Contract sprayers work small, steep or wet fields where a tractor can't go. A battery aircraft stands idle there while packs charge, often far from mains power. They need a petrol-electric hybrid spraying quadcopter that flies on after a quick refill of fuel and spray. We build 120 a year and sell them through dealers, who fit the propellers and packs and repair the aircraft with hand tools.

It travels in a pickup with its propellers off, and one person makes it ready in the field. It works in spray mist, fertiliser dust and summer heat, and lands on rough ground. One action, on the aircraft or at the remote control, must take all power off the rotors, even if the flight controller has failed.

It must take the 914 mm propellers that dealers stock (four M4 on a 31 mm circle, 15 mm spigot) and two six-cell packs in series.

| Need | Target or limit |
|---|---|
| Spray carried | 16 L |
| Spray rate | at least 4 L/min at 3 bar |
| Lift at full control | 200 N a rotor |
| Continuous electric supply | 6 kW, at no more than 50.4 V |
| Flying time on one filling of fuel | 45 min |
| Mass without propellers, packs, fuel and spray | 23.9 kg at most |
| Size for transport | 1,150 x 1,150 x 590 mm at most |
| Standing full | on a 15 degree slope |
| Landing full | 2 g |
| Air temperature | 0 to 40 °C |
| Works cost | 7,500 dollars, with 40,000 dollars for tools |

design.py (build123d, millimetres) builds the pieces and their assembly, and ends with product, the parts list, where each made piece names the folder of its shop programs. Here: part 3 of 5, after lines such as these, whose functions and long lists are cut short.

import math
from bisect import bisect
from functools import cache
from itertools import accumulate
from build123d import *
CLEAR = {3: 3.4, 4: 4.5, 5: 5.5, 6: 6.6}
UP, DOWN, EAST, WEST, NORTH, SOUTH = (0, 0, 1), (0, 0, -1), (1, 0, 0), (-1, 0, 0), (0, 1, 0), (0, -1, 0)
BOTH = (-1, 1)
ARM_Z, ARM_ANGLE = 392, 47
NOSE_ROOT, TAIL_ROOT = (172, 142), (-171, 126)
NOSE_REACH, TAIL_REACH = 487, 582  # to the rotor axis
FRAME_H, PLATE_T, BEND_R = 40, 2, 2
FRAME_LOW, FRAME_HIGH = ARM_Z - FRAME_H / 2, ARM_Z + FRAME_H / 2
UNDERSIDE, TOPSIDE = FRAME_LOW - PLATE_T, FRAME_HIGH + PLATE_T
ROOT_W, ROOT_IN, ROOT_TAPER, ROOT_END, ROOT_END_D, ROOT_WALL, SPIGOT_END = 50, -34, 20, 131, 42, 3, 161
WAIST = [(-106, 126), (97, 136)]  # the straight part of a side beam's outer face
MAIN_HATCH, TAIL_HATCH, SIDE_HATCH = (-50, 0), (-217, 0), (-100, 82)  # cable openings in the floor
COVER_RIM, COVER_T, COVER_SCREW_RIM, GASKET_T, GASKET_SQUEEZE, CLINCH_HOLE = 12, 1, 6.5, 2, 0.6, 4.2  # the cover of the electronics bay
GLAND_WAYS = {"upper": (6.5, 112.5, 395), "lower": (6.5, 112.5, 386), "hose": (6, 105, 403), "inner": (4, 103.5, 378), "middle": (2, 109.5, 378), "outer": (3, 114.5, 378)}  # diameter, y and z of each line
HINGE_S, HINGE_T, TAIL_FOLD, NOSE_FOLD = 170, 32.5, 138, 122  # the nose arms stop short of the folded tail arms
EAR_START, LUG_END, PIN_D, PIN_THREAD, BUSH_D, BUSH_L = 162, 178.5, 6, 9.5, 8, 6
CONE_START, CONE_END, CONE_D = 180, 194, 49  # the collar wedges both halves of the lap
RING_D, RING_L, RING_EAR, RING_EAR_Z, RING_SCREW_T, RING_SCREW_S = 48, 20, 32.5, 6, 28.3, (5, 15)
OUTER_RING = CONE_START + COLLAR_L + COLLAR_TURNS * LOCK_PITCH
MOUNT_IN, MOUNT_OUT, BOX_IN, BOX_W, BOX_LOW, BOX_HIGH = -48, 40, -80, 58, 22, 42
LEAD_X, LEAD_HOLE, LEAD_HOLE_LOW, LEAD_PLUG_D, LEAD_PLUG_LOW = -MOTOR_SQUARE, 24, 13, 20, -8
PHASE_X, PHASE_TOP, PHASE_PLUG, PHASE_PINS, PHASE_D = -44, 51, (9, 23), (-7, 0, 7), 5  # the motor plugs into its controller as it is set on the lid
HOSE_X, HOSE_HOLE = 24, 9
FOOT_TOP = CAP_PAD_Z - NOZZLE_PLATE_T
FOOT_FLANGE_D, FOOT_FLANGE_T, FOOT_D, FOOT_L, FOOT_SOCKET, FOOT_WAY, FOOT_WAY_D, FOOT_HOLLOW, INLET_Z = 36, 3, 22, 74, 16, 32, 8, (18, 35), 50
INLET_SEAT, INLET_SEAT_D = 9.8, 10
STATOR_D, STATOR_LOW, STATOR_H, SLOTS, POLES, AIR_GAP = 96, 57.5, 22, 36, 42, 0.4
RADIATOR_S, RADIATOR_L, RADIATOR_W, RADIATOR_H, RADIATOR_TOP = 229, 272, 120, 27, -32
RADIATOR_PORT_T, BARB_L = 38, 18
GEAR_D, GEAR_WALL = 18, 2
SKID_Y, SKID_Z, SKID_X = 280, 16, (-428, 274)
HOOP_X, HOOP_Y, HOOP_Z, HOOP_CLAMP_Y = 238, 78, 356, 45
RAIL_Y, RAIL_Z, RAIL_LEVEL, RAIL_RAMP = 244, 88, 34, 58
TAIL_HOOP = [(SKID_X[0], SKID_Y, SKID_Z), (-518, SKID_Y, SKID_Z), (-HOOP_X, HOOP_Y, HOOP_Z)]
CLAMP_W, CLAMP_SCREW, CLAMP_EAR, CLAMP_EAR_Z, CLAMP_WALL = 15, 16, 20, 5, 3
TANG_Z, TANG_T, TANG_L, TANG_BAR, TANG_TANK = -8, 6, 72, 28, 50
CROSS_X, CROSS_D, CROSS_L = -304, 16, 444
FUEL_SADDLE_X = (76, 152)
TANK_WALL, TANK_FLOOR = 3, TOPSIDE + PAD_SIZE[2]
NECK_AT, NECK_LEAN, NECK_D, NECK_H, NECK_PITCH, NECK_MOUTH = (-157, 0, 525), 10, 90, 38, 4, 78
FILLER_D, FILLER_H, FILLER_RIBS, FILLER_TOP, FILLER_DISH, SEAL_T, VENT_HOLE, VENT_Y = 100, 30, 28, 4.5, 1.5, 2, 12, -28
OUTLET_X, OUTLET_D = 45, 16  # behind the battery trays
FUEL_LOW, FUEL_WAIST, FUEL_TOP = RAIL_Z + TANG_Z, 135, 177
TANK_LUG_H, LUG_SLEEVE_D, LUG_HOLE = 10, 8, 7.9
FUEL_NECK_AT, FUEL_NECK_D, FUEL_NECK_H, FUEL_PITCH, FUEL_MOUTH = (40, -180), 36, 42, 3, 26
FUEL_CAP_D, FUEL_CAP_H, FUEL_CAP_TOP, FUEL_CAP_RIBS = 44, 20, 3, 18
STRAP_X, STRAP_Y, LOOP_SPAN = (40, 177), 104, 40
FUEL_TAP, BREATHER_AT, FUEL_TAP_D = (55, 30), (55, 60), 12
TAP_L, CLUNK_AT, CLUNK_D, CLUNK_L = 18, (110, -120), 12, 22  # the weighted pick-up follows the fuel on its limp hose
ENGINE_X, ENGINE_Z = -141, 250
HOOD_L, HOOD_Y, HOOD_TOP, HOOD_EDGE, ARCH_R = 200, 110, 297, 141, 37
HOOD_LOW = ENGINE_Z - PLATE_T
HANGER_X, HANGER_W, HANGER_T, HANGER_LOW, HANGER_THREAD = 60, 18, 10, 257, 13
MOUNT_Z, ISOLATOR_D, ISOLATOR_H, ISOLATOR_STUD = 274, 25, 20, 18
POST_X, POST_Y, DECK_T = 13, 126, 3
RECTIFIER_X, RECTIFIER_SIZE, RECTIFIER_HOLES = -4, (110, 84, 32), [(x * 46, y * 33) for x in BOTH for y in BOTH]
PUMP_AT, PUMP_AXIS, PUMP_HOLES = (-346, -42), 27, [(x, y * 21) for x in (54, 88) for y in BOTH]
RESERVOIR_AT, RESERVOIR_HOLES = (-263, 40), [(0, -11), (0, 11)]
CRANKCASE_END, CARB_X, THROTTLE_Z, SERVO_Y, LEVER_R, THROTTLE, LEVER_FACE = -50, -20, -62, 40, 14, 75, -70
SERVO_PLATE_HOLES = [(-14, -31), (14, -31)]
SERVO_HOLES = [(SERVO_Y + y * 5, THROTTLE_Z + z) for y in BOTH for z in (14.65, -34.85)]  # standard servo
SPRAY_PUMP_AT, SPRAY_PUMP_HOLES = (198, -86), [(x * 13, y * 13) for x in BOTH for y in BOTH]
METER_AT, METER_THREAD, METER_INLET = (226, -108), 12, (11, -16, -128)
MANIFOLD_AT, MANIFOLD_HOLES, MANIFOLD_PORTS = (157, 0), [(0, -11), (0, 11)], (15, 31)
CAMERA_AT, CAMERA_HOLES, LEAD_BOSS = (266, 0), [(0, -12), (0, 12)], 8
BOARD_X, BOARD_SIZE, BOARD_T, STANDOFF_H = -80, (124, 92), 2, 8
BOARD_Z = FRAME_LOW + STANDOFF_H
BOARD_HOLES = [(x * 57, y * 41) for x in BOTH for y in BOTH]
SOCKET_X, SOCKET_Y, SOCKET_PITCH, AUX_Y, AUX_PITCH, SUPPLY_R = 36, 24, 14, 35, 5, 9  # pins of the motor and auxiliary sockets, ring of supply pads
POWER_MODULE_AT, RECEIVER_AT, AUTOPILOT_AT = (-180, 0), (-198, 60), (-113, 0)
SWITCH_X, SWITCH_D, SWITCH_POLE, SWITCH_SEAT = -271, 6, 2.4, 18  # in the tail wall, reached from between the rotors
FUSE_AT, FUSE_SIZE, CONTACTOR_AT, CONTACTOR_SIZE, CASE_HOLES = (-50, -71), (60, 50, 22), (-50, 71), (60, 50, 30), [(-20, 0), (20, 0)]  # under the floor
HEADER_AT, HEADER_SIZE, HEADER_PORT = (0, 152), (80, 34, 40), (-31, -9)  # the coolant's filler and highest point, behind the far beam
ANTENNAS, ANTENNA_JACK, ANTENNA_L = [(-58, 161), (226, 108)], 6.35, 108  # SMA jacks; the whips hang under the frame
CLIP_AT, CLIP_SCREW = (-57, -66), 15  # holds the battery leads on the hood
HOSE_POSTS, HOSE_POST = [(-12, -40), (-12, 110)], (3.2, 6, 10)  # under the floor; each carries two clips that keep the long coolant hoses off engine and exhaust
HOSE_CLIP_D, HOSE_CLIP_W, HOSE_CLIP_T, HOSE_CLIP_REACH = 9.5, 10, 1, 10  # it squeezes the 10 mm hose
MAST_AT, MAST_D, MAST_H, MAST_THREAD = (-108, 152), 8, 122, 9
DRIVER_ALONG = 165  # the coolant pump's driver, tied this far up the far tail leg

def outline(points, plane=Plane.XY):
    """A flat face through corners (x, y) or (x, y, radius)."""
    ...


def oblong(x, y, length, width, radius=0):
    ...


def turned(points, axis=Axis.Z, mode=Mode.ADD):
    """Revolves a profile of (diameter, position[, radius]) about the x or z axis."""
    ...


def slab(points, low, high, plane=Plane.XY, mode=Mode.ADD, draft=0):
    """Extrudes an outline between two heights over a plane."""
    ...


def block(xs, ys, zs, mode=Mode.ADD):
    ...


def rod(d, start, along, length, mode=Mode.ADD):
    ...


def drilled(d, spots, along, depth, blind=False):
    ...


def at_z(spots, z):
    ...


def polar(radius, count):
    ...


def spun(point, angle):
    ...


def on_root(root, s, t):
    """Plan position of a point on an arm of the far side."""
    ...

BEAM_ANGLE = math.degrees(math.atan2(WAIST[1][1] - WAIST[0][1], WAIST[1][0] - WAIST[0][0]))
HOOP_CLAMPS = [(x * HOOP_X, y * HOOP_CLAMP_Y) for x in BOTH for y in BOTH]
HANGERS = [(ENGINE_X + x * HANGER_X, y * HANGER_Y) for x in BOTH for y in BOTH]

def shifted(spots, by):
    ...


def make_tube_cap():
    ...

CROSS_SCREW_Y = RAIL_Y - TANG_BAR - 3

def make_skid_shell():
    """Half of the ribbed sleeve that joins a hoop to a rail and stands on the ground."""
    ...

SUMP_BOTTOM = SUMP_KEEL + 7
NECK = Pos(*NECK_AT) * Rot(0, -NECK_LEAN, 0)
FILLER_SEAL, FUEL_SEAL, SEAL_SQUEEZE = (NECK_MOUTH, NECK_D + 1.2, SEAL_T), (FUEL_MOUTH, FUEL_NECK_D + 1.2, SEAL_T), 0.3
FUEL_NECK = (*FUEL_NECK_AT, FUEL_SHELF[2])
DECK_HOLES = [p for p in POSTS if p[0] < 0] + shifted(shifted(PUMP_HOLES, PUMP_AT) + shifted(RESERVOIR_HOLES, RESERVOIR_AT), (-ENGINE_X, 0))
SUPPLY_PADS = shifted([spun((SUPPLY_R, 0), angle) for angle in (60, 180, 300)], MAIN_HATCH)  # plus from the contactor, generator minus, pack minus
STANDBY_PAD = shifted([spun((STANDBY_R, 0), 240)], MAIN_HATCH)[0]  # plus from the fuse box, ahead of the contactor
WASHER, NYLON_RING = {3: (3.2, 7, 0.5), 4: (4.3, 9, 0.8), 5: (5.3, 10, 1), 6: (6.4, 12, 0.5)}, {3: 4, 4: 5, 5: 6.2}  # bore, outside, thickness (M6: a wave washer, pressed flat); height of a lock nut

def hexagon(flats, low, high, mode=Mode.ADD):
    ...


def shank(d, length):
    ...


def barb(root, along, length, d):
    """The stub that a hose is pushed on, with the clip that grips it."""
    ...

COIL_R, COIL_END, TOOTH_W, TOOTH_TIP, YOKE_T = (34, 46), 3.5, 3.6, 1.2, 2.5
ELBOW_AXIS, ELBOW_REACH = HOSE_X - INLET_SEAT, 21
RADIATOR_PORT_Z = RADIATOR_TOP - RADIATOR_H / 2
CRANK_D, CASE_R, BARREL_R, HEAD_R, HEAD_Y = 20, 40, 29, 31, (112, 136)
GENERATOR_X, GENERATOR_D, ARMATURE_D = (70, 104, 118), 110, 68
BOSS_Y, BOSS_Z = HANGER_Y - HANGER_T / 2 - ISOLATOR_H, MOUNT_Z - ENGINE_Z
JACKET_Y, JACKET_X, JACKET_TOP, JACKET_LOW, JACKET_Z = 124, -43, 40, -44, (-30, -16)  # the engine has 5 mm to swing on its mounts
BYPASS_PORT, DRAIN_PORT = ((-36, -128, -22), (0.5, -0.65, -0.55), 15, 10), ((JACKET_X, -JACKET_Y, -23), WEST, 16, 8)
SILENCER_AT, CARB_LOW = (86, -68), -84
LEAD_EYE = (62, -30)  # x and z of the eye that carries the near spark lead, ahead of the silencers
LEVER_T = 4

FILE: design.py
def make_crankcase():
    with BuildPart() as engine:
        turned([(0, -68), (44, -68), (44, CRANKCASE_END), (2 * CASE_R, CRANKCASE_END), (2 * CASE_R, 52, 6), (44, 55), (44, GENERATOR_X[0]), (GENERATOR_D, GENERATOR_X[0], 3), (GENERATOR_D, GENERATOR_X[1]),
                (GENERATOR_D - 8, GENERATOR_X[1]), (GENERATOR_D - 8, GENERATOR_X[0] + 4), (0, GENERATOR_X[0] + 4)], Axis.X)
        jacket = [(0, 0), (BARREL_R, 0), (BARREL_R, HEAD_Y[0]), (HEAD_R, HEAD_Y[0]), (HEAD_R, HEAD_Y[1] - 6, 2), (16, HEAD_Y[1]), (0, HEAD_Y[1])]
        for side in BOTH:
            add(Solid.revolve(outline([(p[0], side * p[1], *p[2:]) for p in jacket]), 360, Axis.Y))
            rod(18, (side * HANGER_X, -BOSS_Y, BOSS_Z), NORTH, 2 * BOSS_Y)
            block((-18, 18), (side * (JACKET_Y - 8), side * (JACKET_Y + 8)), (0, HEAD_R + 1))
            block((JACKET_X - 7, 0), (side * (JACKET_Y - 8), side * (JACKET_Y + 8)), JACKET_Z)
            barb((0, side * JACKET_Y, HEAD_R), UP, JACKET_TOP - HEAD_R, 8)
            barb((JACKET_X, side * JACKET_Y, JACKET_Z[0]), DOWN, JACKET_Z[0] - JACKET_LOW, 10)
            block((-14, 14), (side * (SILENCER_AT[0] - 10), side * (SILENCER_AT[0] + 10)), (-36, 0))
        barb(*BYPASS_PORT)
        barb(*DRAIN_PORT)
        block((CARB_X - 19, CARB_X + 19), (-17, 17), (-44, 0))
        slab(oblong(LEAD_EYE[0], LEAD_EYE[1] + 5, 10, 20, 4), -6, 6, Plane.XZ)
        drilled(5.5, [(LEAD_EYE[0], -6, LEAD_EYE[1])], NORTH, 12)
        drilled(CRANK_D + 0.1, [(-68, 0, 0)], EAST, 150)
        for side in BOTH:
            drilled(6, [(x * HANGER_X, side * BOSS_Y, BOSS_Z) for x in BOTH], (0, -side, 0), ISOLATOR_STUD + 2)
        drilled(4, [(CRANKCASE_END, y, z) for y, z in SERVO_PLATE_HOLES], EAST, 10)
    return engine.part


def make_crankshaft():
    with BuildPart() as crank:
        turned([(0, -86), (12, -86), (26, -74), (26, -68.2), (CRANK_D, -68.2), (CRANK_D, GENERATOR_X[0] + 4.2), (ARMATURE_D, GENERATOR_X[0] + 4.2), (ARMATURE_D, GENERATOR_X[1]), (CRANK_D, GENERATOR_X[1]), (CRANK_D, GENERATOR_X[2]), (0, GENERATOR_X[2])], Axis.X)
        drilled(10, [(GENERATOR_X[1], y, z) for y, z in polar(22, 6)], WEST, 12)
    return crank.part


def make_generator_stator():
    with BuildPart() as stator:
        turned([(ARMATURE_D + 1, GENERATOR_X[0] + 4), (GENERATOR_D - 8, GENERATOR_X[0] + 4), (GENERATOR_D - 8, GENERATOR_X[2], 5), (ARMATURE_D + 1, GENERATOR_X[2], 5)], Axis.X)
    return stator.part


def make_carburettor():
    with BuildPart() as carb:
        slab(oblong(CARB_X, 0, 34, 30, 4), CARB_LOW, -44)
        drilled(6.1, [(CARB_X - 17, 0, THROTTLE_Z)], EAST, 30)
        barb((CARB_X + 17, 9, THROTTLE_Z), EAST, 10, 5)
    return carb.part


def make_air_filter():
    with BuildPart() as cleaner:
        turned([(0, 0), (26, 0), (26, -4), (46, -5), (46, -26, 4), (0, -26)])
    return cleaner.part


def make_silencer():
    with BuildPart() as silencer:
        turned([(0, -44), (44, -44, 9), (44, 42, 9), (0, 42)], Axis.X)
        block((-13, 13), (-9, 9), (0, -36 - SILENCER_AT[1]))
        rod(16, (-28, 0, 0), (-0.5, 0, -1), 44)
        drilled(14, [Vector(-28, 0, 0) + Vector(-0.5, 0, -1).normalized() * 44], (0.5, 0, 1), 20)
    return silencer.part


def make_plug_cap():
    """Along z from the head's face; the lead leaves along -y."""
    with BuildPart() as cap:
        turned([(0, 0), (14, 0), (14, 17, 3), (0, 17)])
        rod(11, (0, 0, 10), SOUTH, 22)
    return cap.part


def lever(spindle_d, spindle_l, hub_d=10):
    """An arm along y, with its outer face on z = 0 and its spindle below."""
    with BuildPart() as arm:
        with BuildSketch(Plane.XY.offset(-LEVER_T)):
            SlotCenterPoint((0, LEVER_R / 2), (0, LEVER_R), hub_d)
        extrude(amount=LEVER_T)
        rod(spindle_d, (0, 0, -LEVER_T), DOWN, spindle_l)
        drilled(3, [(0, LEVER_R, 0)], DOWN, LEVER_T)
    return arm.part


def make_servo_case():
    middle = 10.1 - 40.4 / 2
    with BuildPart() as servo:
        slab(oblong(0, middle, 20, 40.4, 1), -26.7, 10)
        slab(oblong(0, middle, 20, 54.5, 1.6), 0, 2.5)
        drilled(4.4, [(y - SERVO_Y, z - THROTTLE_Z, 0) for y, z in SERVO_HOLES], UP, 2.5)
        rod(13, (0, 0, 10), UP, 1.6)
        drilled(6.1, [(0, 0, 11.6)], DOWN, 4)
    return servo.part


ISOLATOR_BUSH, ISOLATOR_NUT = 9.36, 6


def make_isolator_stud_plate():
    with BuildPart() as plate:
        turned([*shank(6, ISOLATOR_STUD), (ISOLATOR_D - 0.6, 0), (ISOLATOR_D - 0.6, 2), (0, 2)])
    return plate.part


def make_isolator_nut_plate():
    with BuildPart() as plate:
        rod(ISOLATOR_D - 0.6, (0, 0, ISOLATOR_H), DOWN, 2)
        rod(ISOLATOR_BUSH, (0, 0, ISOLATOR_H), DOWN, ISOLATOR_NUT + 1)
        drilled(6, [(0, 0, ISOLATOR_H)], DOWN, ISOLATOR_NUT)
    return plate.part


def make_isolator_rubber():
    with BuildPart() as rubber:
        turned([(0, 2), (ISOLATOR_D, 2), (ISOLATOR_D, ISOLATOR_H - 2), (0, ISOLATOR_H - 2)])
        drilled(ISOLATOR_BUSH, [(0, 0, ISOLATOR_H)], DOWN, ISOLATOR_NUT + 1)
    return rubber.part


def make_rectifier():
    length, width, height = RECTIFIER_SIZE
    with BuildPart() as unit:
        slab(oblong(0, 0, length, width, 4), 0, height)
        add([Solid.make_box(length, 4, 8, Plane((-length / 2, 7 * k - 37, height - 8))) for k in range(11)], mode=Mode.SUBTRACT)
        drilled(4, at_z(RECTIFIER_HOLES, 0), UP, 8)
    return unit.part


def studs():
    for x in BOTH:
        rod(4, (x * POST_X, 0, 0), UP, 6)


def make_ignition():
    with BuildPart() as unit:
        slab(oblong(6, 0, 56, 28, 4), -22, 0)
        studs()
    return unit.part


THERMOSTAT_MIDDLE = (14, 0, -17)
THERMOSTAT_PORTS = {"in": (THERMOSTAT_MIDDLE, (-0.7, -0.35, -0.6), 22, 10), "hot": (THERMOSTAT_MIDDLE, (0, 1, -0.7), 24, 10), "cold": ((-14, -5, -6), (-0.3, -0.35, -0.9), 15, 10)}  # root, way, length, hose


def make_thermostat():
    with BuildPart() as valve:
        slab(oblong(4, 0, 50, 24, 6), -10, 0)
        add(Solid.revolve(outline([(0, -5), (11, -5), (11, -30, 6), (0, -30)], Plane.XZ), 360, Axis.Z).translate((THERMOSTAT_MIDDLE[0], 0, 0)))
        for port in THERMOSTAT_PORTS.values():
            barb(*port)
        studs()
    return valve.part


# ---- Coolant and spray circuits
PUMP_PORT = (23, 42)  # along the pump, and to each side
RESERVOIR_D, RESERVOIR_H, RESERVOIR_OUT, RESERVOIR_IN, RESERVOIR_VENT = 38, 62, (-29, 0, 16), (0, 29, 50), ((0, 0, 71), (1, 0.3, 0), 24, 8)
SPRAY_PUMP_L, SPRAY_PUMP_IN, SPRAY_PUMP_OUT = 122, (0, 36, -104), (-31, 0, -78)
STRAINER_PORT, MANIFOLD_SIZE, MANIFOLD_INLET = (28, 0, -16), (18, 36, 38), (14, 0, 24)
METER_TOP, STEM_AXIS, STEM_REACH, STEM_AIM = 16, 10, 18, 117
TAP_STEM, STRAINER_STEM, PLUG_GRIP, SLEEVE_SQUEEZE = 6, 12, 6, 0.2


def make_coolant_pump():
    with BuildPart() as pump:
        turned([(0, 0), (34, 0), (44, 6), (52, 8), (52, 38), (40, 42), (40, 98, 3), (0, 98)], Axis.X)
        slab(oblong(PUMP_PORT[0], 0, 28, 52, 5), -20, 24)
        for x, y in ((14, -14), (32, -14), (14, 14), (32, 14)):
            rod(7, (x, y, 20), UP, 8)
        slab(oblong(71, 0, 46, 54, 6), -PUMP_AXIS, 8 - PUMP_AXIS)
        slab(oblong(71, 0, 26, 43), 8 - PUMP_AXIS, 0)
        for side in BOTH:
            barb((PUMP_PORT[0], 0, 0), (0, side, 0), PUMP_PORT[1], 10)
        drilled(4, at_z(PUMP_HOLES, -PUMP_AXIS), UP, 8)
    return pump.part


def make_reservoir():
    with BuildPart() as bottle:
        turned([(0, 0), (RESERVOIR_D, 0), (RESERVOIR_D, RESERVOIR_H, 5), (24, RESERVOIR_H), (24, RESERVOIR_H + 4), (28, RESERVOIR_H + 4), (28, RESERVOIR_H + 14, 2), (0, RESERVOIR_H + 14)])
        barb((0, 0, RESERVOIR_IN[2]), NORTH, RESERVOIR_IN[1], 10)
        barb(*RESERVOIR_VENT)
        turned([(0, 10), (RESERVOIR_D - 4, 10), (RESERVOIR_D - 4, RESERVOIR_H - 3), (0, RESERVOIR_H - 3)], mode=Mode.SUBTRACT)
        drilled(8, [(-RESERVOIR_D / 2, 0, RESERVOIR_OUT[2])], EAST, 4)
        drilled(4, at_z(RESERVOIR_HOLES, 0), UP, 8)
    return bottle.part


def make_header_tank():
    length, width, height = HEADER_SIZE
    with BuildPart() as tank:
        slab(oblong(0, 0, length, width, 6), 0, height)
        fillet(tank.faces().sort_by(Axis.Z)[-1].edges(), 4)
        turned([(0, height), (22, height), (22, height + 2), (28, height + 2), (28, height + 12, 2), (0, height + 12)])
        barb((*HEADER_PORT, 0), DOWN, BARB_L, 8)
        slab(oblong(0, 0, length - 4, width - 4, 4), 8, height - 3, mode=Mode.SUBTRACT)
        drilled(4, at_z(CASE_HOLES, 0), UP, 7)
    return tank.part


def brass_barb(blind=False):
    with BuildPart() as fitting:
        hexagon(12, 0, 5)
        turned([(0, -2), (8, -2), (8, 10), (0, 10)])
        drilled(6, [(0, 0, 10)], DOWN, 6 if blind else 12)
    return fitting.part


def make_pump_driver():
    with BuildPart() as unit:
        slab(oblong(0, 0, 76, 26, 3), GEAR_D / 2, GEAR_D / 2 + 14)
        for x in BOTH:
            slab(oblong(x * 32, 0, 10, 20, 2), GEAR_D / 2 + 14, GEAR_D / 2 + 19)
    return unit.part


def make_cable_tie():
    """Drawn shut round the leg and the driver on it."""
    band = lambda out: [(-13 - out, GEAR_D / 2 + 14 + out), (-13 - out, GEAR_D / 2 - 0.1), (-GEAR_D / 2 - out, 0), *[spun((GEAR_D / 2 / math.cos(math.radians(15)) + out, 0), a) for a in range(195, 360, 30)], (GEAR_D / 2 + out, 0), (13 + out, GEAR_D / 2 - 0.1), (13 + out, GEAR_D / 2 + 14 + out)]
    with BuildPart() as tie:
        slab(band(1.2), -2.4, 2.4, Plane.YZ)
        slab(band(0), -2.4, 2.4, Plane.YZ, Mode.SUBTRACT)
        block((-4, 4), (13.5, 19), (GEAR_D / 2 + 4, GEAR_D / 2 + 11))
    return tie.part


HOSE_CLIP_R = HOSE_CLIP_D / 2 + HOSE_CLIP_T


def make_hose_clip():
    """Drawn shut, with its screw on the z axis and its flat side on z = 0."""
    eye = (HOSE_CLIP_REACH, -HOSE_CLIP_W / 2, HOSE_CLIP_R)
    with BuildPart() as clip:
        block((-HOSE_CLIP_W / 2, HOSE_CLIP_REACH), (-HOSE_CLIP_W / 2, HOSE_CLIP_W / 2), (0, 2 * HOSE_CLIP_T))
        rod(2 * HOSE_CLIP_R, eye, NORTH, HOSE_CLIP_W)
        drilled(HOSE_CLIP_D, [eye], NORTH, HOSE_CLIP_W)
        drilled(CLEAR[3], [(0, 0, 0)], UP, 2 * HOSE_CLIP_T)
    return clip.part


def make_spray_pump():
    with BuildPart() as pump:
        turned([(0, 4), (LEAD_BOSS, 4), (LEAD_BOSS, 0), (48, 0), (48, -8), (42, -9), (42, -50), (48, -52), (48, 4 - SPRAY_PUMP_L), (42, -SPRAY_PUMP_L), (0, -SPRAY_PUMP_L)])
        barb((0, 0, SPRAY_PUMP_IN[2]), NORTH, SPRAY_PUMP_IN[1], 10)
        rod(11, (0, 0, SPRAY_PUMP_OUT[2] + 16), WEST, 6 - SPRAY_PUMP_OUT[0])
        barb(Vector(SPRAY_PUMP_OUT) + Vector(0, 0, 16), DOWN, 16, 8)
        rod(8, (7, -14, 4 - SPRAY_PUMP_L), DOWN, 18)  # bleed screw
        drilled(4, at_z(SPRAY_PUMP_HOLES, 0), DOWN, 8)
    return pump.part


def make_flow_meter():
    x, y, low = METER_INLET
    with BuildPart() as meter:
        turned([(0, METER_TOP), (METER_THREAD, METER_TOP), (METER_THREAD, 0), (19, 0), (19, -5), (15, -6), (15, -56), (0, -56)])
        rod(34, (x / 2, y / 2, -46), DOWN, 30)
        add(Solid.revolve(outline([(0, -70), (5.5, -70), (5.5, low + 22), (7, low + 20), (7, low + 3), (0, low + 3)], Plane.XZ), 360, Axis.Z).translate((x, y, 0)))
        rod(6, (x, y, low + 36), WEST, 20)  # tap handle
        drilled(8, [(0, 0, METER_TOP)], DOWN, 12)
        drilled(10, [(x, y, low + 3)], UP, 4)
    return meter.part


def make_stem_elbow():
    with BuildPart() as elbow:
        turned([(0, -12), (8, -12), (8, 0), (11, 0), (11, STEM_AXIS + 3), (0, STEM_AXIS + 3)])
        rod(14, (-7, 0, STEM_AXIS), EAST, STEM_REACH + 7)
    return elbow.part


def make_strainer():
    with BuildPart() as strainer:
        turned([(9, PLUG_GRIP + 1), (OUTLET_D - 1, PLUG_GRIP + 1), (OUTLET_D - 1, PLUG_GRIP), (STRAINER_STEM, PLUG_GRIP), (STRAINER_STEM, 0), (24, 0), (24, -5), (32, -7), (32, -26), (35, -26), (35, -32), (31, -32), (30, -48, 5), (0, -48), (0, -30), (9, -30)])
        barb((6, 0, STRAINER_PORT[2]), EAST, STRAINER_PORT[0] - 6, 10)
    return strainer.part


def make_manifold():
    length, width, height = MANIFOLD_SIZE
    with BuildPart() as unit:
        slab(oblong(0, 0, length, width, 3), 0, height)
        for z in MANIFOLD_PORTS:
            rod(12, (0, -width / 2 - 4, z), NORTH, width + 8)
        rod(13, MANIFOLD_INLET, WEST, MANIFOLD_INLET[0])
        drilled(4, at_z(MANIFOLD_HOLES, 0), UP, 8)
    return unit.part


def make_vent():
    """A spout in the filler cap, with its stopper open on a tether."""
    reach, under = 50, FILLER_DISH - FILLER_TOP
    with BuildPart() as vent:
        turned([(9, under - 2), (VENT_HOLE - 1, under - 2), (VENT_HOLE + 0.8, under), (VENT_HOLE, under), (VENT_HOLE, 0), (19, 0), (19, 3.5, 1), (9, 3.5)])
        slab(oblong(0, -reach / 2 - 10, 5, reach + 6, 2), 2, 3.2)
        rod(19, (0, -reach, 2), UP, 2)
        rod(9, (0, -reach, 2), UP, 7)
    return vent.part


def rubber_sleeve(stem, hole):
    """At its free size: stem and hole squeeze it between them."""
    d = hole + 0.6
    bore = d - (hole - stem) / (1 - SLEEVE_SQUEEZE)
    with BuildPart() as sleeve:
        turned([(bore, 0), (d, 0), (d, 1 - PLUG_GRIP), (hole - 1, -PLUG_GRIP), (bore, -PLUG_GRIP)])
    return sleeve.part


def make_fuel_tap():
    with BuildPart() as tap:
        turned([(0, -TAP_L), (TAP_STEM, -TAP_L), (TAP_STEM, 0), (18, 0), (18, 3), (11, 3), (11, 16, 2), (0, 16)])
        barb((0, 0, 11), WEST, 14, 5)
    return tap.part


def make_fuel_clunk():
    with BuildPart() as clunk:
        turned([(0, 0), (4, 0), (4, 7), (CLUNK_D, 7, 2), (CLUNK_D, CLUNK_L, 3), (0, CLUNK_L)], Axis.X)
    return clunk.part


def make_breather():
    with BuildPart() as valve:
        turned([(0, -PLUG_GRIP - 2), (TAP_STEM, -PLUG_GRIP - 2), (TAP_STEM, 0), (16, 0), (16, 9, 2), (0, 9)])
    return valve.part


STRAP_W, STRAP_T, LOOP_W, LOOP_T = 25, 1.6, 9, 2


def make_battery_strap():
    span = STRAP_X[1] - STRAP_X[0]
    line = [(-10, 0), (8, 0), (16, 15), (36, 15), (64, 4), (span - 30, 5), (span - 16, 8), (span - 8, 0), (span + 10, 0)]
    with BuildPart() as strap:
        slab([(x, z, 5 * (0 < k < 8)) for k, (x, z) in enumerate(line)] + [(x, z + STRAP_T, 5 * (0 < k < 8)) for k, (x, z) in enumerate(line)][::-1], -STRAP_W / 2, STRAP_W / 2, Plane.XZ)
        slab(oblong(span - 20, 0, 9, STRAP_W + 8, 2), 5, 11)  # buckle
    return strap.part


def make_strap_loop():
    with BuildPart() as loop:
        slab(oblong(0, 0, LOOP_W, LOOP_SPAN + LOOP_W, 4), 0, LOOP_T)
        slab(oblong(0, 0, LOOP_W, STRAP_W + 6), LOOP_T, LOOP_T + STRAP_T)
        slab(oblong(0, 0, LOOP_W, STRAP_W + 1), 0, STRAP_T, mode=Mode.SUBTRACT)
        drilled(CLEAR[4], [(0, y * LOOP_SPAN / 2, 0) for y in BOTH], UP, LOOP_T)
    return loop.part


# ---- Electrics
PLUG_L, MOTOR_PLUG, XT30 = 30, (27, 44, 13), (10, 22, 5.2)  # mated pairs: wide, long, high
SOCKET_BACK, JACK_TOP = SOCKET_Y - 6, 12
PUCK_D, PUCK_H, PUCK_LEAD = 56, 15, (33, 0, 8)
AUTOPILOT_SIZE, AUTOPILOT_PAD, POWER_MODULE_SIZE, RECEIVER_SIZE = (56, 34, 15), 6, (40, 52, 24), (36, 24, 12)


def battery_plug(bullet, pin=False):
    """A shrouded single pole. Each pair has one socket and one pin of its own size, so that a pack fits one pair only, and one way round."""
    with BuildPart() as plug:
        turned([(0, 0), (bullet + 2, 0), (11, 9), (11, PLUG_L), (0, PLUG_L)])
        drilled(bullet + 2 * pin, [(0, 0, PLUG_L)], DOWN, 16)
        if pin:
            rod(bullet, (0, 0, PLUG_L - 2), DOWN, 14)
    return plug.part


def hung_case(length, width, height):
    with BuildPart() as unit:
        slab(oblong(0, 0, length, width, 3), -height, 0)
        chamfer(unit.faces().sort_by(Axis.Z)[0].edges(), 1)
        drilled(4, at_z(CASE_HOLES, 0), DOWN, 8)
    return unit.part


def make_antenna_jack():
    """Stands on the floor plate, with its thread through it."""
    with BuildPart() as jack:
        turned([(0, -9), (ANTENNA_JACK, -9), (ANTENNA_JACK, 0), (4, 2), (4, JACK_TOP), (0, JACK_TOP)])
        hexagon(9, 0, 2)
    return jack.part


def make_link_antenna():
    with BuildPart() as whip:
        turned([(ANTENNA_JACK, 0), (10, 0), (10, -28), (8, -32), (6.5, -ANTENNA_L, 3), (0, -ANTENNA_L), (0, -8), (ANTENNA_JACK, -8)])
    return whip.part


CLIP_D, CLIP_W, CLIP_T, CLIP_LINER = 14, 12, 0.8, 1.5
CLIP_Z, CLIP_LEGS = CLIP_D / 2 + CLIP_LINER + CLIP_T, 2 * CLIP_T + 0.2


def make_clip_band():
    loop, bend, upper, end = CLIP_Z - CLIP_T / 2, 1.5 + CLIP_T / 2, CLIP_LEGS - CLIP_T / 2, CLIP_SCREW + CLIP_W / 2
    fall = math.degrees(math.asin((CLIP_Z - upper - bend) / (loop + bend)))
    knee = (loop + bend) * math.cos(math.radians(fall))
    with BuildPart() as band:
        with BuildLine(Plane.XZ) as path:
            Line((end, CLIP_T / 2), (0, CLIP_T / 2))
            CenterArc((0, CLIP_Z), loop, -90, -270 - fall)
            CenterArc((knee, upper + bend), bend, 180 - fall, 90 + fall)
            Line((knee, upper), (end, upper))
        with BuildSketch(Plane((end, 0, CLIP_T / 2), x_dir=NORTH, z_dir=WEST)):
            Rectangle(CLIP_W, CLIP_T)
        sweep(path=path.line)
        drilled(5.3, [(CLIP_SCREW, 0, 0)], UP, CLIP_LEGS)
        fillet(band.edges().filter_by(Axis.Z).group_by(Axis.X)[-1], 0.4 * CLIP_W)
    return band.part


def make_clip_liner():
    with BuildPart() as liner:
        with BuildSketch(Plane.YZ) as channel:
            with Locations((0, CLIP_LINER / 2)):
                Rectangle(CLIP_W + 2.4, 2 * CLIP_T + CLIP_LINER)
            with Locations((0, CLIP_T / 2)):
                Rectangle(CLIP_W + 0.1, CLIP_T + 0.1, mode=Mode.SUBTRACT)
            with Locations((0, -0.5)):
                Rectangle(CLIP_W - 4, 1.2, mode=Mode.SUBTRACT)
        extrude(amount=6.2)
        revolve(channel.sketch, Axis((0, 0, CLIP_Z), NORTH), 290)
        split(bisect_by=Plane.XY)
    return liner.part


def board_socket(width, length, height):
    with BuildPart() as socket:
        slab([(-width / 2, 0), (width / 2, 0), (width / 2, height, height / 4), (-width / 2, height, height / 4)], -length, 0, Plane.XZ)
    return socket.part


def make_satellite_puck():
    with BuildPart() as puck:
        turned([(0, 0), (PUCK_D - 12, 0), (PUCK_D, 6, 3), (PUCK_D - 10, PUCK_H - 1), (40, PUCK_H - 0.4), (40, PUCK_H - 1.6), (38, PUCK_H - 1.6), (38, PUCK_H), (0, PUCK_H)])
        rod(6, PUCK_LEAD, WEST, 12)
        turned([(MAST_D + 0.1, 0), (MAST_D + 0.1, -8), (10.5, -8), (12, 0)])
    return puck.part


def make_camera():
    with BuildPart() as camera:
        slab(oblong(0, 0, 28, 46, 5), -26, 0)
        rod(LEAD_BOSS, (0, 0, 0), UP, 4)
        for y, d in ((-10, 16), (11, 18)):
            rod(d, (10, y, -14), EAST, 9)
            drilled(d - 4, [(19, y, -14)], WEST, 2)
        drilled(3, at_z(CAMERA_HOLES, 0), DOWN, 6)
    return camera.part


def make_kill_switch():
    with BuildPart() as switch:
        block((-6.5, 6.5), (-5.7, 5.7), (-13, -PLATE_T))
        for side in BOTH:
            block((-5, 5), (side * SWITCH_POLE - 0.4, side * SWITCH_POLE + 0.4), (-18, -13))
        turned([(0, -PLATE_T), (SWITCH_D, -PLATE_T), (SWITCH_D, 6), (2.7, 6), (3.3, 16, 1), (0, 16)])
    return switch.part


# ---- Places
ARMS = [(NOSE_ROOT, -1, -ARM_ANGLE, NOSE_REACH), (NOSE_ROOT, 1, ARM_ANGLE, NOSE_REACH), (TAIL_ROOT, 1, 180 - ARM_ANGLE, TAIL_REACH), (TAIL_ROOT, -1, 180 + ARM_ANGLE, TAIL_REACH)]  # root, side, heading, reach
HAND = [side if root is NOSE_ROOT else -side for root, side, _, _ in ARMS]  # +1 where the hinge lies to the left
FLIP = Rot(180, 0, 0)
UPRIGHT = [Pos(root[0], side * root[1], ARM_Z) * Rot(0, 0, heading) for root, side, heading, _ in ARMS]
FOLDS = [at if hand > 0 else at * FLIP for at, hand in zip(UPRIGHT, HAND)]
MOUNTS = [at * Pos(arm[3], 0, 0) for at, arm in zip(UPRIGHT, ARMS)]
RADIATORS = UPRIGHT[2:]
OUTWARD = Rot(0, 90, 0)
ELBOW = Plane((INLET_SEAT, 0, FOOT_TOP - INLET_Z), x_dir=UP, z_dir=EAST).location
ENGINE = Pos(ENGINE_X, 0, ENGINE_Z)
BEAM = Pos(*WAIST[0], ARM_Z) * Rot(0, 0, BEAM_ANGLE)
HOOP_SEATS = [Pos(x, y, HOOP_Z) * Rot(0, 0, 90) for x, y in HOOP_CLAMPS]
RAIL_SEATS = [Pos(x, side * RAIL_Y, RAIL_Z) * Rot(0, 0, 90 + 90 * side) for x in (CROSS_X, *FUEL_SADDLE_X) for side in BOTH]
SKIDS = [Pos(x, side * SKID_Y, SKID_Z) for x in SKID_X for side in BOTH]
ISOLATORS = [Plane((ENGINE_X + x * HANGER_X, y * BOSS_Y, MOUNT_Z), z_dir=(0, y, 0)).location for x in BOTH for y in BOTH]
FILLER = NECK * Pos(0, 0, NECK_H + SEAL_T - SEAL_SQUEEZE + FILLER_TOP - FILLER_H)
FUEL_FILLER = Pos(*FUEL_NECK) * Pos(0, 0, FUEL_NECK_H + SEAL_T - SEAL_SQUEEZE + FUEL_CAP_TOP - FUEL_CAP_H)
SERVO_FACE = CRANKCASE_END - PLATE_T
LEVER_PIN = spun((0, -LEVER_R), -THROTTLE / 2)  # y and z of a lever's pin at idle
LEVERS = [ENGINE * Plane((LEVER_FACE, y, THROTTLE_Z), x_dir=SOUTH, z_dir=WEST).location * Rot(0, 0, 180 + THROTTLE / 2) for y in (SERVO_Y, 0)]
THERMOSTAT, IGNITION = (Pos(ENGINE_X + HANGER_X, side * POST_Y, HOOD_LOW) for side in BOTH)
PUMP, RESERVOIR = Pos(*PUMP_AT, HOOD_LOW + PUMP_AXIS), Pos(*RESERVOIR_AT, HOOD_LOW)
RECTIFIER = Pos(ENGINE_X + RECTIFIER_X, 0, HOOD_TOP)
SPRAY_PUMP, METER, MANIFOLD, STRAINER = Pos(*SPRAY_PUMP_AT, UNDERSIDE), Pos(*METER_AT, UNDERSIDE), Pos(*MANIFOLD_AT, FRAME_LOW), Pos(OUTLET_X, 0, SUMP_BOTTOM)
STEM = METER * Pos(0, 0, METER_TOP) * Rot(0, 0, STEM_AIM)
LEG = (Vector(TAIL_HOOP[2]) - Vector(TAIL_HOOP[1])).normalized()
DRIVER = Plane(Vector(TAIL_HOOP[1]) + LEG * DRIVER_ALONG, x_dir=LEG, z_dir=Vector(UP) - LEG * LEG.Z).location
PUCK, FUSE, CLIP = Pos(*MAST_AT, FRAME_LOW + MAST_H), Pos(*FUSE_AT, UNDERSIDE), Pos(*CLIP_AT, HOOD_TOP) * Rot(0, 0, 180)
CONTACTOR, HEADER = Pos(*CONTACTOR_AT, UNDERSIDE), Pos(*HEADER_AT, FRAME_LOW)
HOSE_CLIPS = [Pos(*at, UNDERSIDE - HOSE_POST[2] - 2 * HOSE_CLIP_T) for at in HOSE_POSTS]
SWITCH = Plane((SWITCH_X, 0, ARM_Z), x_dir=UP, z_dir=WEST).location
CLUNK = Plane((*CLUNK_AT, FUEL_LOW + TANK_WALL + CLUNK_D / 2), x_dir=Vector(CLUNK_AT) - Vector(FUEL_TAP)).location
BOARD_TOP = BOARD_Z + BOARD_T
BOARD_POSTS = shifted(BOARD_HOLES, (BOARD_X, 0))
COUNT = {}


def fit(name, part, places):
    """The copies of one piece."""
    COUNT[name] = len(places)
    return [at * part for at in places]


def facing(spots, way):
    return [Plane(spot, z_dir=way).location for spot in spots]

def within(frames, places):
    return [frame * at for frame in frames for at in places]


def handed(spots, way):
    """Places on each arm, with t toward its hinge."""
    return [frame * at for frame, hand in zip(UPRIGHT, HAND) for at in facing([(s, hand * t, z) for s, t, z in spots], way)]


def every(*names):
    return [f"{name}-{k + 1}" for name in names for k in range(COUNT[name])]


def share(k, *names, of=4):
    """The copies that belong to the k-th arm."""
    return [f"{name}-{k * COUNT[name] // of + i + 1}" for name in names for i in range(COUNT[name] // of)]


def spot(frame, *point):
    return [round(v, 2) for v in (frame * Pos(*point)).position]


def way(frame, *direction):
    return [round(v, 4) for v in ((frame * Pos(*direction)).position - frame.position).normalized()]


def on_arm(k, s, t, z):
    return spot(UPRIGHT[k], s, HAND[k] * t, z)


# ---- Cables and hoses
def laid(corners, radius, bodies=None):
    """Straight runs joined by arcs."""
    points, bodies = [Vector(*p) for p in corners], bodies or ["frame"] * len(corners)
    ways = [(b - a).normalized() for a, b in zip(points, points[1:])]
    through = [(bodies[0], points[0], ways[0])]
    for body, corner, a, b in zip(bodies[1:], points[1:], ways, ways[1:]):
        half = math.radians(a.get_angle(b)) / 2
        if half > 0.2:
            reach = radius * math.tan(half)
            through += [(body, corner - a * reach, a), (body, corner + (b - a).normalized() * (radius / math.cos(half) - radius), (a + b).normalized()), (body, corner + b * reach, b)]
        else:
            through.append((body, corner, max((a, (corner - through[-1][1]).length), (b, (points[points.index(corner) + 1] - corner).length), key=lambda run: run[1])[0]))
    return through + [(bodies[-1], points[-1], ways[-1])]


def hung(start, points, end, bodies=("frame", "frame")):
    """A free curve between two ports, each a place and the way that it points."""
    line = [Vector(*p) for p in (start[0], *points, end[0])]
    middle = [("frame", b, ((b - a).normalized() + (c - b).normalized()).normalized()) for a, b, c in zip(line, line[1:], line[2:])]
    return [(bodies[0], line[0], Vector(*start[1]).normalized()), *middle, (bodies[1], line[-1], -Vector(*end[1]).normalized())]


def port(frame, root, along, length=0, hose=None):
    return spot(frame, *(Vector(root) + Vector(along).normalized() * length)), way(frame, *along)


def cable(d, finish, through):
    return {"d": d, "finish": finish, "through": [[body, [round(v, 2) for v in point], [round(v, 4) for v in heading]] for body, point, heading in through]}


RED, BLACK, ORANGE = "#d8323c rubber", "black rubber", "#e08a50 rubber"
HOSE = "#e4e4e0 rubber"  # silicone for the coolant, polyurethane in the spray circuit
FUEL_HOSE = "#d8c860 rubber"
SLEEVED_HOSE = "black fabric"  # silicone in a braided sleeve, which is too thin to draw apart
WORLD = Location()
LANE = 5  # the lines pass the fold liners side by side
COIL_S, COIL_RADIUS, COIL_TURNS, COIL_RAMP = (254, 444), 15, 2, 46  # the lines lie twisted in the tube, and pay out 80 mm when the arm is folded
AUTOPILOT_Z = BOARD_TOP + AUTOPILOT_PAD + 8


def coiled(k, start, end, count=32):
    """A line's slack in the arm tube, from one lane (t, z) to another."""
    length = COIL_S[1] - COIL_S[0]

    def point(run):
        near = min(run, length - run, COIL_RAMP)
        swell = (1 - math.cos(math.pi * near / COIL_RAMP)) / 2
        eased = near / 2 - COIL_RAMP / (2 * math.pi) * math.sin(math.pi * near / COIL_RAMP) + min(run, length - run) - near
        wound = eased if run < length / 2 else length - COIL_RAMP - eased
        lane = Vector(*start) + (Vector(*end) - Vector(*start)) * (1 - math.cos(math.pi * run / length)) / 2
        t, z = spun(tuple(lane + (lane.normalized() * COIL_RADIUS - lane) * swell), 360 * COIL_TURNS * wound / (length - COIL_RAMP))
        return (UPRIGHT[k] * Pos(COIL_S[0] + run, HAND[k] * t, z)).position

    return [(f"arm {k + 1}", point(run), (point(run + 0.1) - point(run)).normalized()) for run in (length * i / count for i in range(count))]


def lane(name, x, side=1):
    """A point on a line's way along the side beam, through the bulkhead's gland."""
    return x, side * GLAND_WAYS[name][1], GLAND_WAYS[name][2]


def arm_cables(k):
    root, side, _, reach = ARMS[k]
    nose, arm = root is NOSE_ROOT, f"arm {k + 1}"

    def run(d, finish, radius, in_frame, t, z, in_arm):
        end = in_arm[0][1:]
        inboard = laid([(x, side * y, height) for x, y, height in in_frame] + [on_arm(k, 30, t, z), on_arm(k, EAR_START, t, z)], radius)
        outboard = laid([on_arm(k, COIL_S[1], *end)] + [on_arm(k, reach + x, *p) for x, *p in in_arm], radius, [arm] * (len(in_arm) + 1))
        return cable(d, finish, [*inboard, (arm, on_arm(k, CONE_END, t, z), way(UPRIGHT[k], *EAST)), *coiled(k, (t, z), end), *outboard])

    far = lambda s, t, height: (*on_root(root, s, t), height)
    plug_y, plug_z, out = SOCKET_BACK + MOTOR_PLUG[1], BOARD_TOP + MOTOR_PLUG[2] / 2, []
    plug_x = LEAD_X - math.sqrt((LEAD_PLUG_D / 2) ** 2 - LANE ** 2)
    for finish, i in ((RED, side), (BLACK, -side)):
        x, z, level = BOARD_X + (SOCKET_X if nose else -SOCKET_X) + i * SOCKET_PITCH / 2, 4 * (-i if nose else i), "lower" if i > 0 else "upper"
        bends = [lane(level, x), lane(level, 138)] if nose else [(x, 79 + 2 * i, plug_z)]
        out.append(run(6.5, finish, 20, [(x, plug_y, plug_z), *bends], LANE, z, [(plug_x, LANE, z)]))
    x = AUTOPILOT_AT[0] + (18 if nose else -20)
    bends = [(x, 38, AUTOPILOT_Z), (-69, 80, 389), lane("outer", -64), lane("outer", 153)] if nose else [far(-60, -LANE, AUTOPILOT_Z)]
    out.append(run(3, BLACK, 11, [(x, AUTOPILOT_SIZE[1] / 2, AUTOPILOT_Z), *bends], -LANE, -4, [(plug_x, -LANE, -4)]))
    x, height = MANIFOLD_AT[0], FRAME_LOW + MANIFOLD_PORTS[not nose]
    bends = [far(-28, -LANE, ARM_Z + 2)] if nose else [lane("hose", x), lane("hose", -28), (-56, 92, height), far(-42, -LANE, height)]
    out.append(run(6, HOSE, 21, [(x, MANIFOLD_SIZE[1] / 2 + 4, height), *bends], -LANE, 4, [(-8, -14.2, 1), (HOSE_X, 0, 1), (HOSE_X, 0, FOOT_TOP - INLET_Z + ELBOW_REACH)]))
    local = lambda d, finish, radius, corners: cable(d, finish, laid([on_arm(k, reach + x, *p) for x, *p in corners], radius, [arm] * len(corners)))
    out.append(local(2, BLACK, 7, [(LEAD_X + LEAD_PLUG_D / 2, 0, 9), (-6, 0, 9), (4, 12, 9), (22, -12, 9), (32, 0, 9), (MOUNT_OUT + 1, 0, 9)]))
    for t, finish in zip(PHASE_PINS, (RED, BLACK, ORANGE)):
        out.append(local(PHASE_D, finish, 15, [(PHASE_X, t, PHASE_TOP), (PHASE_X, t, STATOR_LOW - COIL_END)]))
    return out


PACK_LEADS = [(RED, [(-7, -224, 231)], (-17, -242, 140)), (BLACK, [(4, -192, 217)], (-23, -229, 128)), (RED, [(-2, -230, 208)], (-1, -256, 150)),
              (BLACK, [(27, -186, 236), (13, -248, 139), (8, -262, 85)], (5, -267, 58)), (RED, [(9, -209, 222), (17, -250, 150), (30, -271, 88)], (44, -286, 38)), (BLACK, [(56, -241, 200)], (63, -247, 184))]
BUNDLE = [(-2, 18), (10, 1), (1, -3), (18, -10), (-13, -10), (-12, 6)]  # x and z of each lead among the others


def plug_place(bends, end):
    return Plane(end, z_dir=Vector(end) - Vector(bends[-1])).location


def pack_leads():
    """Plus and minus of pack A, of pack B and of the starting pack."""
    def from_box(x, first):  # the laid run, where the free curve starts, and its first bend
        return [], port(FUSE, (x, -FUSE_SIZE[1] / 2, -FUSE_SIZE[2] / 2), SOUTH), first

    def through_clip(corners, radius, first):
        start = (corners[-1][0], CLIP_AT[1] - CLIP_W / 2, z)
        return laid([*corners, start], radius)[:-1], (start, SOUTH), first

    z, out = HOOD_TOP + CLIP_Z, []
    heads = [from_box(10, (-30, -128, 351)), from_box(21, (-18, -125, 349)), from_box(-1, (-40, -124, 349)),
             through_clip([(*SUPPLY_PADS[2], BOARD_Z), (*SUPPLY_PADS[2], 345), (CLIP_AT[0] + 3, -40, z)], 25, (-36, -108, 307)),
             from_box(-12, (-55, -128, 342)), through_clip([(ENGINE_X + RECTIFIER_X + RECTIFIER_SIZE[0] / 2, -36, z), (CLIP_AT[0] - 4, -36, z)], 19, (-48, -112, 310))]
    for d, (fixed, start, first), (dx, dz), (finish, bends, end) in zip((8, 8, 8, 8, 6, 6), heads, BUNDLE, PACK_LEADS):
        out.append(cable(d, finish, fixed + hung(start, [first, (-5 + dx, -148, 308 + dz), (10 + dx, -177, 277 + dz), *bends], port(plug_place(bends, end), (0, 0, 0), DOWN))))
    return out


def power_cables():
    face, side, box, box_z = ENGINE_X + RECTIFIER_X + RECTIFIER_SIZE[0] / 2, -RECTIFIER_SIZE[1] / 2, FUSE_AT[0] - FUSE_SIZE[0] / 2, UNDERSIDE - FUSE_SIZE[2] / 2
    gate, (plus, minus, _) = CONTACTOR_AT[1] - CONTACTOR_SIZE[1] / 2, SUPPLY_PADS
    out = [cable(10, RED, laid([(-142, side, 308), (-142, -78, 308), (-100, -82, box_z), (box, -82, box_z)], 31)),
           cable(6, RED, laid([(-122, side, 308), (-122, -64, 308), (-94, -64, box_z), (box, -64, box_z)], 19)),
           cable(10, RED, laid([(-28, FUSE_AT[1] + FUSE_SIZE[1] / 2, box_z), (-28, gate, box_z)], 31)),
           cable(10, RED, laid([(plus[0], gate, 346), (*plus, 346), (*plus, BOARD_Z)], 31)),
           cable(10, BLACK, laid([(*minus, BOARD_Z), (*minus, 313), (face, minus[1], 313)], 30))]
    x = ENGINE_X + GENERATOR_X[2] - 7
    for y in (18, 26, 34):
        out.append(cable(8, ORANGE, laid([(x, y, ENGINE_Z + math.sqrt((GENERATOR_D / 2 - 4) ** 2 - y * y)), (x, y, 323.5), (face, y, 320)], 24)))
    plug, module = (BOARD_X, AUX_Y + XT30[1], BOARD_TOP + XT30[2] / 2), POWER_MODULE_AT[0] - POWER_MODULE_SIZE[0] / 2
    low, high, tags = FRAME_LOW + 7, FRAME_LOW + 17, SWITCH_X + 18
    (aft, fore), hatch = (TAIL_HATCH[0] + i * 2.5 for i in BOTH), (SIDE_HATCH[0] - 2.5, SIDE_HATCH[1] - 1.5)
    return out + [
        cable(4, BLACK, laid([plug, (BOARD_X, 70, low), (-166, 70, low), (-166, POWER_MODULE_SIZE[1] / 2, low)], 13)),
        cable(4, BLACK, laid([(plug[0], -plug[1], plug[2]), (BOARD_X, -74, low + 1), lane("inner", -54, -1), lane("inner", 138, -1), (160, -86, low), (*SPRAY_PUMP_AT, low + 14), (*SPRAY_PUMP_AT, UNDERSIDE + 4)], 13)),
        cable(3, RED, laid([(module + POWER_MODULE_SIZE[0], 0, AUTOPILOT_Z - 3), (AUTOPILOT_AT[0] - AUTOPILOT_SIZE[0] / 2, 0, AUTOPILOT_Z - 3)], 12)),
        cable(4, BLACK, laid([(module, -2.3, high), (fore, -2.3, high), (fore, -2.3, 312), (face - RECTIFIER_SIZE[0], -2.3, 312)], 13)),
        cable(3, ORANGE, laid([(module, 2.5, high), (fore, 2.5, high), (fore, 2.5, 336), (-226, 80, 336), spot(DRIVER, 200, -12, -9), spot(DRIVER, 120, -16, -4), spot(DRIVER, 70, -12, 14), spot(DRIVER, 38, -6, 16)], 13)),
        cable(3, RED, laid([(module, -14, high), (-226, -14, high), (-240, -SWITCH_POLE, high), (tags, -SWITCH_POLE, high)], 11)),
        cable(3, RED, laid([(tags, -SWITCH_POLE, high + 6), (aft, 2.5, high + 6), (aft, 2.5, 350), (aft, 26, 350), (-124, 84, 348), (-96, 88, 328), (-28, 94, 312), (-28, POST_Y, 237), spot(IGNITION, 34, 0, -11)], 11)),
        cable(3, RED, laid([(module, 14, high), (-226, 14, high + 6), (-240, SWITCH_POLE, high + 6), (tags, SWITCH_POLE, high + 6)], 11)),
        cable(3, RED, laid([(tags, SWITCH_POLE, high), (-238, SWITCH_POLE, high), (-208, 34, low), (-208, RECEIVER_AT[1] - RECEIVER_SIZE[1] / 2, low)], 11)),
        cable(3, RED, laid([(-186, 62, FRAME_LOW + RECEIVER_SIZE[2]), (-186, 62, 402), (*hatch, 402), (*hatch, 346), (CONTACTOR_AT[0] - CONTACTOR_SIZE[0] / 2, hatch[1], 346)], 11)),
        cable(3, BLACK, laid([spot(RECTIFIER, 40, RECTIFIER_SIZE[1] / 2, 18), (-105, 76, 315), (-33, 80, 305), (-33, POST_Y - 7, 232), spot(IGNITION, 34, -7, -16)], 11)),
        cable(3, RED, laid([(STANDBY_PAD[0], FUSE_AT[1] + FUSE_SIZE[1] / 2, box_z), (*STANDBY_PAD, box_z), (*STANDBY_PAD, BOARD_Z)], 11))]


def signal_cables():
    edge, z, low = AUTOPILOT_SIZE[1] / 2, AUTOPILOT_Z + 4, FRAME_LOW + 7
    puck, hatch, coax = spot(PUCK, *PUCK_LEAD), (SIDE_HATCH[0] + 2.5, SIDE_HATCH[1] - 1.5), (SIDE_HATCH[0], SIDE_HATCH[1] + 3)
    jack, (eye_x, _, eye_z) = FRAME_LOW + JACK_TOP, spot(ENGINE, LEAD_EYE[0], 0, LEAD_EYE[1])
    servo = spot(ENGINE, SERVO_FACE + 26.7, SERVO_Y - 6, THROTTLE_Z)
    caps = [port(ENGINE, (0, side * (HEAD_Y[1] + 10), -22), DOWN)[0] for side in BOTH]
    return [
        cable(3, BLACK, laid([puck, (-58, puck[1], puck[2]), (-86, 140, 354), (-96, 116, 354), (*hatch, 354), (*hatch, z), (-99, edge, z)], 11)),
        cable(2, BLACK, laid([(-190, 52, FRAME_LOW + RECEIVER_SIZE[2]), (-190, 52, z), (-137, 52, z), (-137, edge, z)], 8)),
        cable(2, BLACK, laid([(-198, 68, FRAME_LOW + RECEIVER_SIZE[2]), (-198, 68, 406), (*coax, 406), (*coax, 360), (coax[0], ANTENNAS[0][1], 360), (-78, ANTENNAS[0][1], 360), (-78, ANTENNAS[0][1], jack + 9), (*ANTENNAS[0], jack + 9), (*ANTENNAS[0], jack)], 7)),
        cable(2, BLACK, laid([(RECEIVER_AT[0] + RECEIVER_SIZE[0] / 2, 58, 375), (-64, 58, 375), lane("middle", -61), lane("middle", 141), (168, 88, low), (200, 88, jack + 9), (*ANTENNAS[1], jack + 9), (*ANTENNAS[1], jack)], 7)),
        cable(4, BLACK, laid([(-90, edge, z), (-90, 32, z), (-63, 66, 387), lane("inner", -55), lane("inner", 138), (246, 0, low + 10), (*CAMERA_AT, low + 10), (*CAMERA_AT, UNDERSIDE + 4)], 13)),
        cable(2, BLACK, laid([(-90, -edge, z), (-90, -32, z), (-63, -70, 394), lane("middle", -60, -1), lane("middle", 141, -1), (164, -90, low), (SPRAY_PUMP_AT[0], -89, low + 9), (SPRAY_PUMP_AT[0], -89, UNDERSIDE + 4)], 8)),
        cable(2, BLACK, laid([spot(METER, 8, 2, -46), spot(METER, 8, 2, -30), spot(SPRAY_PUMP, 34, 0, -30), spot(SPRAY_PUMP, 21, 0, -30)], 7)),
        cable(2, BLACK, laid([(AUTOPILOT_AT[0] - AUTOPILOT_SIZE[0] / 2, -8, z), (TAIL_HATCH[0] - 2.5, -2.5, z), (TAIL_HATCH[0] - 2.5, -2.5, 304), spot(RECTIFIER, -RECTIFIER_SIZE[0] / 2, -8, 7)], 8)),
        cable(3, BLACK, laid([spot(RECTIFIER, 48, RECTIFIER_SIZE[1] / 2, 12), (-97, 62, 309), (-30, 66, 309), (-30, 66, 216), (-84, servo[1], servo[2]), servo], 12)),
        cable(6, BLACK, hung(port(RECTIFIER, (-40, RECTIFIER_SIZE[1] / 2, 14), NORTH), [(-222, 80, 308), (-282, 68, 308), (-305, 4, 308), (-296, -58, 308), (-262, -76, 286), (-222, -64, 256)], port(ENGINE, (-BARREL_R, -60, 0), WEST))),
        cable(5, BLACK, laid([spot(IGNITION, 4, 4, -22), spot(IGNITION, 4, 4, -44), (*caps[1][:2], 204), caps[1]], 17)),
        cable(5, BLACK, laid([spot(IGNITION, -3, -8, -22), spot(IGNITION, -3, -8, -42), (eye_x, 40, eye_z), (eye_x, -80, eye_z), (-92, -112, 214), (*caps[0][:2], 210), caps[0]], 16)),
        cable(2, BLACK, hung(port(DRIVER, (-34, -13, 19), SOUTH), [(-452, 165, 150), (-432, 70, 170), (-392, 10, 203), (-360, -22, 246)], port(PUMP, (0, 4, -4), WEST))),
        cable(2, BLACK, hung(port(DRIVER, (-28, -13, 15), SOUTH), [(-440, 155, 152), (-422, 66, 176), (-386, 4, 200), (-362, -30, 240)], port(PUMP, (0, -4, -8), WEST))),
        cable(2, BLACK, hung(port(DRIVER, (-10, -13, 16), SOUTH), [(-408, 140, 162), (-373, 60, 199), (-329, 30, 229)], port(PUMP, (46, 14, -14), (0, 1, -1))))]


def hoses():
    radiator = lambda k, t: port(UPRIGHT[k], (RADIATOR_S, HAND[k] * t * RADIATOR_PORT_T, RADIATOR_PORT_Z), WEST, BARB_L)
    valve = {name: port(THERMOSTAT, *at) for name, at in THERMOSTAT_PORTS.items()}
    pump = {side: port(PUMP, (PUMP_PORT[0], 0, 0), (0, side, 0), PUMP_PORT[1]) for side in BOTH}
    below = {side: port(ENGINE, (JACKET_X, side * JACKET_Y, JACKET_LOW), DOWN) for side in BOTH}
    above = [spot(ENGINE, 0, side * JACKET_Y, JACKET_TOP) for side in BOTH]
    inlet, header = spot(MANIFOLD, *MANIFOLD_INLET), spot(HEADER, *HEADER_PORT, -BARB_L)
    vent = [port(RESERVOIR, *RESERVOIR_VENT[:2], RESERVOIR_VENT[2] + run)[0] for run in (30, 0)]
    lower, upper = ({side: port(at, (HOSE_CLIP_REACH, 0, level * HOSE_CLIP_R), (0, side, 0), HOSE_CLIP_W / 2) for side, at in zip(BOTH, HOSE_CLIPS)} for level in BOTH)
    return [
        cable(10, HOSE, hung(pump[-1], [(-314, -116, 250), (-282, -152, 222), (-248, -172, 194), (-204, -179, 178), (-132, -159, 186)], valve["in"])),
        cable(10, BLACK, hung(valve["cold"], [(-139, -149, 210)], port(ENGINE, *BYPASS_PORT))),
        cable(10, SLEEVED_HOSE, hung(valve["hot"], [(-55, -80, 200), (-29, -63, 202), (-8, -59, 224), (-4, -88, 319)], lower[-1])
              + hung(lower[1], [(-9, 165, 333), (-51, 211, 265), (-142, 214, 225), (-234, 202, 264), (-295, 215, 322)], radiator(2, -1), ("frame", "arm 3"))),
        cable(10, SLEEVED_HOSE, hung(radiator(2, 1), [(-240, 268, 323), (-187, 253, 277), (-101, 244, 249), (-27, 216, 290), (-3, 160, 350)], upper[1], ("arm 3", "frame"))
              + hung(upper[-1], [(-4, -92, 338), (-11, -116, 275), (-36, -148, 205), (-81, -182, 175), (-149, -214, 187), (-215, -235, 253)], radiator(3, 1), ("frame", "arm 4"))),
        cable(10, SLEEVED_HOSE, hung(radiator(3, -1), [(-281, -226, 285), (-254, -224, 202), (-240, -226, 100), (-220, -200, 58), (-200, -172, 106), (-187, -140, 172)], below[-1], ("arm 4", "frame"))),
        cable(8, HOSE, laid([above[0], (*above[0][:2], 338), (*above[1][:2], 338), above[1]], 40)),
        cable(10, HOSE, hung(below[1], [(-222, 130, 176), (-268, 132, 214), (-278, 122, 266)], port(RESERVOIR, RESERVOIR_IN, NORTH))),
        cable(10, HOSE, hung(port(RESERVOIR, RESERVOIR_OUT, WEST), [], pump[1])),
        cable(8, HOSE, laid([header, (*header[:2], 327), (-226, header[1], 323), *vent], 25)),
        cable(8, HOSE, hung(port(ENGINE, *DRAIN_PORT), [(-240, -134, 228)], port(DRAIN_END, (0, 0, 10), UP))),
        cable(10, HOSE, hung(port(STRAINER, STRAINER_PORT, EAST), [(148, 2, 240), (186, -10, 260)], port(SPRAY_PUMP, SPRAY_PUMP_IN, NORTH))),
        cable(8, HOSE, hung(port(SPRAY_PUMP, SPRAY_PUMP_OUT, DOWN), [(174, -100, 238), (206, -116, 208)], port(METER, METER_INLET, DOWN))),
        cable(8, HOSE, laid([spot(STEM, STEM_REACH, 0, STEM_AXIS), (201, -58, inlet[2]), (201, 0, inlet[2]), inlet], 28)),
        cable(5, FUEL_HOSE, hung(port(Pos(*FUEL_TAP, FUEL_TOP), (0, 0, -TAP_L), DOWN), [(70, -16, 98)], port(CLUNK, (0, 0, 0), WEST))),
        cable(5, FUEL_HOSE, hung(port(Pos(*FUEL_TAP, FUEL_TOP), (0, 0, 11), WEST, 14), [(-47, 20, 152)], port(ENGINE, (CARB_X + 17, 9, THROTTLE_Z), EAST, 10)))]


DRAIN_END = Plane((-278, -151, 240), z_dir=(0.85, 0.35, -0.4)).location

if __name__ == "__main__":
    RING_SCREWS = [(start + s, RING_SCREW_T) for start in (ROOT_END, OUTER_RING) for s in RING_SCREW_S]
    TIE_Z, LUG_TOP, LUG_WASHER, COVER_Z = FUEL_LOW - TANG_T - PLATE_T, FUEL_LOW + TANK_LUG_H, (5.3, 15, 1.2), TOPSIDE + GASKET_T - GASKET_SQUEEZE
    OVER_AND_UNDER = within(UPRIGHT, [WORLD, FLIP])
    CHEEKS = within(handed([(HINGE_S, HINGE_T, 0)], UP), [WORLD, FLIP])
    FLOOR_SCREWS, DECK_LOW, BAR_ENDS = shifted(SPRAY_PUMP_HOLES, SPRAY_PUMP_AT), HOOD_LOW - DECK_T, [(CROSS_X, y * CROSS_SCREW_Y) for y in BOTH]
    M3, M4, M5, M6 = (WASHER[d][2] for d in (3, 4, 5, 6))  # under heads and nuts
    CAP_SCREWS = [(0, y * CLAMP_SCREW, CLAMP_EAR_Z) for y in BOTH]
    DECK_POSTS, DECK_FEET = shifted(DECK_HOLES[:4], (ENGINE_X, 0)), shifted(DECK_HOLES[4:], (ENGINE_X, 0))
    HANGER_FACES = [Plane((x, math.copysign(HOOD_Y, y), MOUNT_Z), x_dir=EAST, z_dir=(0, math.copysign(1, y), 0)).location for x, y in HANGERS]
    tube_cap, skid_shell, plugs = make_tube_cap(), make_skid_shell(), [plug_place(*lead[1:]) for lead in PACK_LEADS]
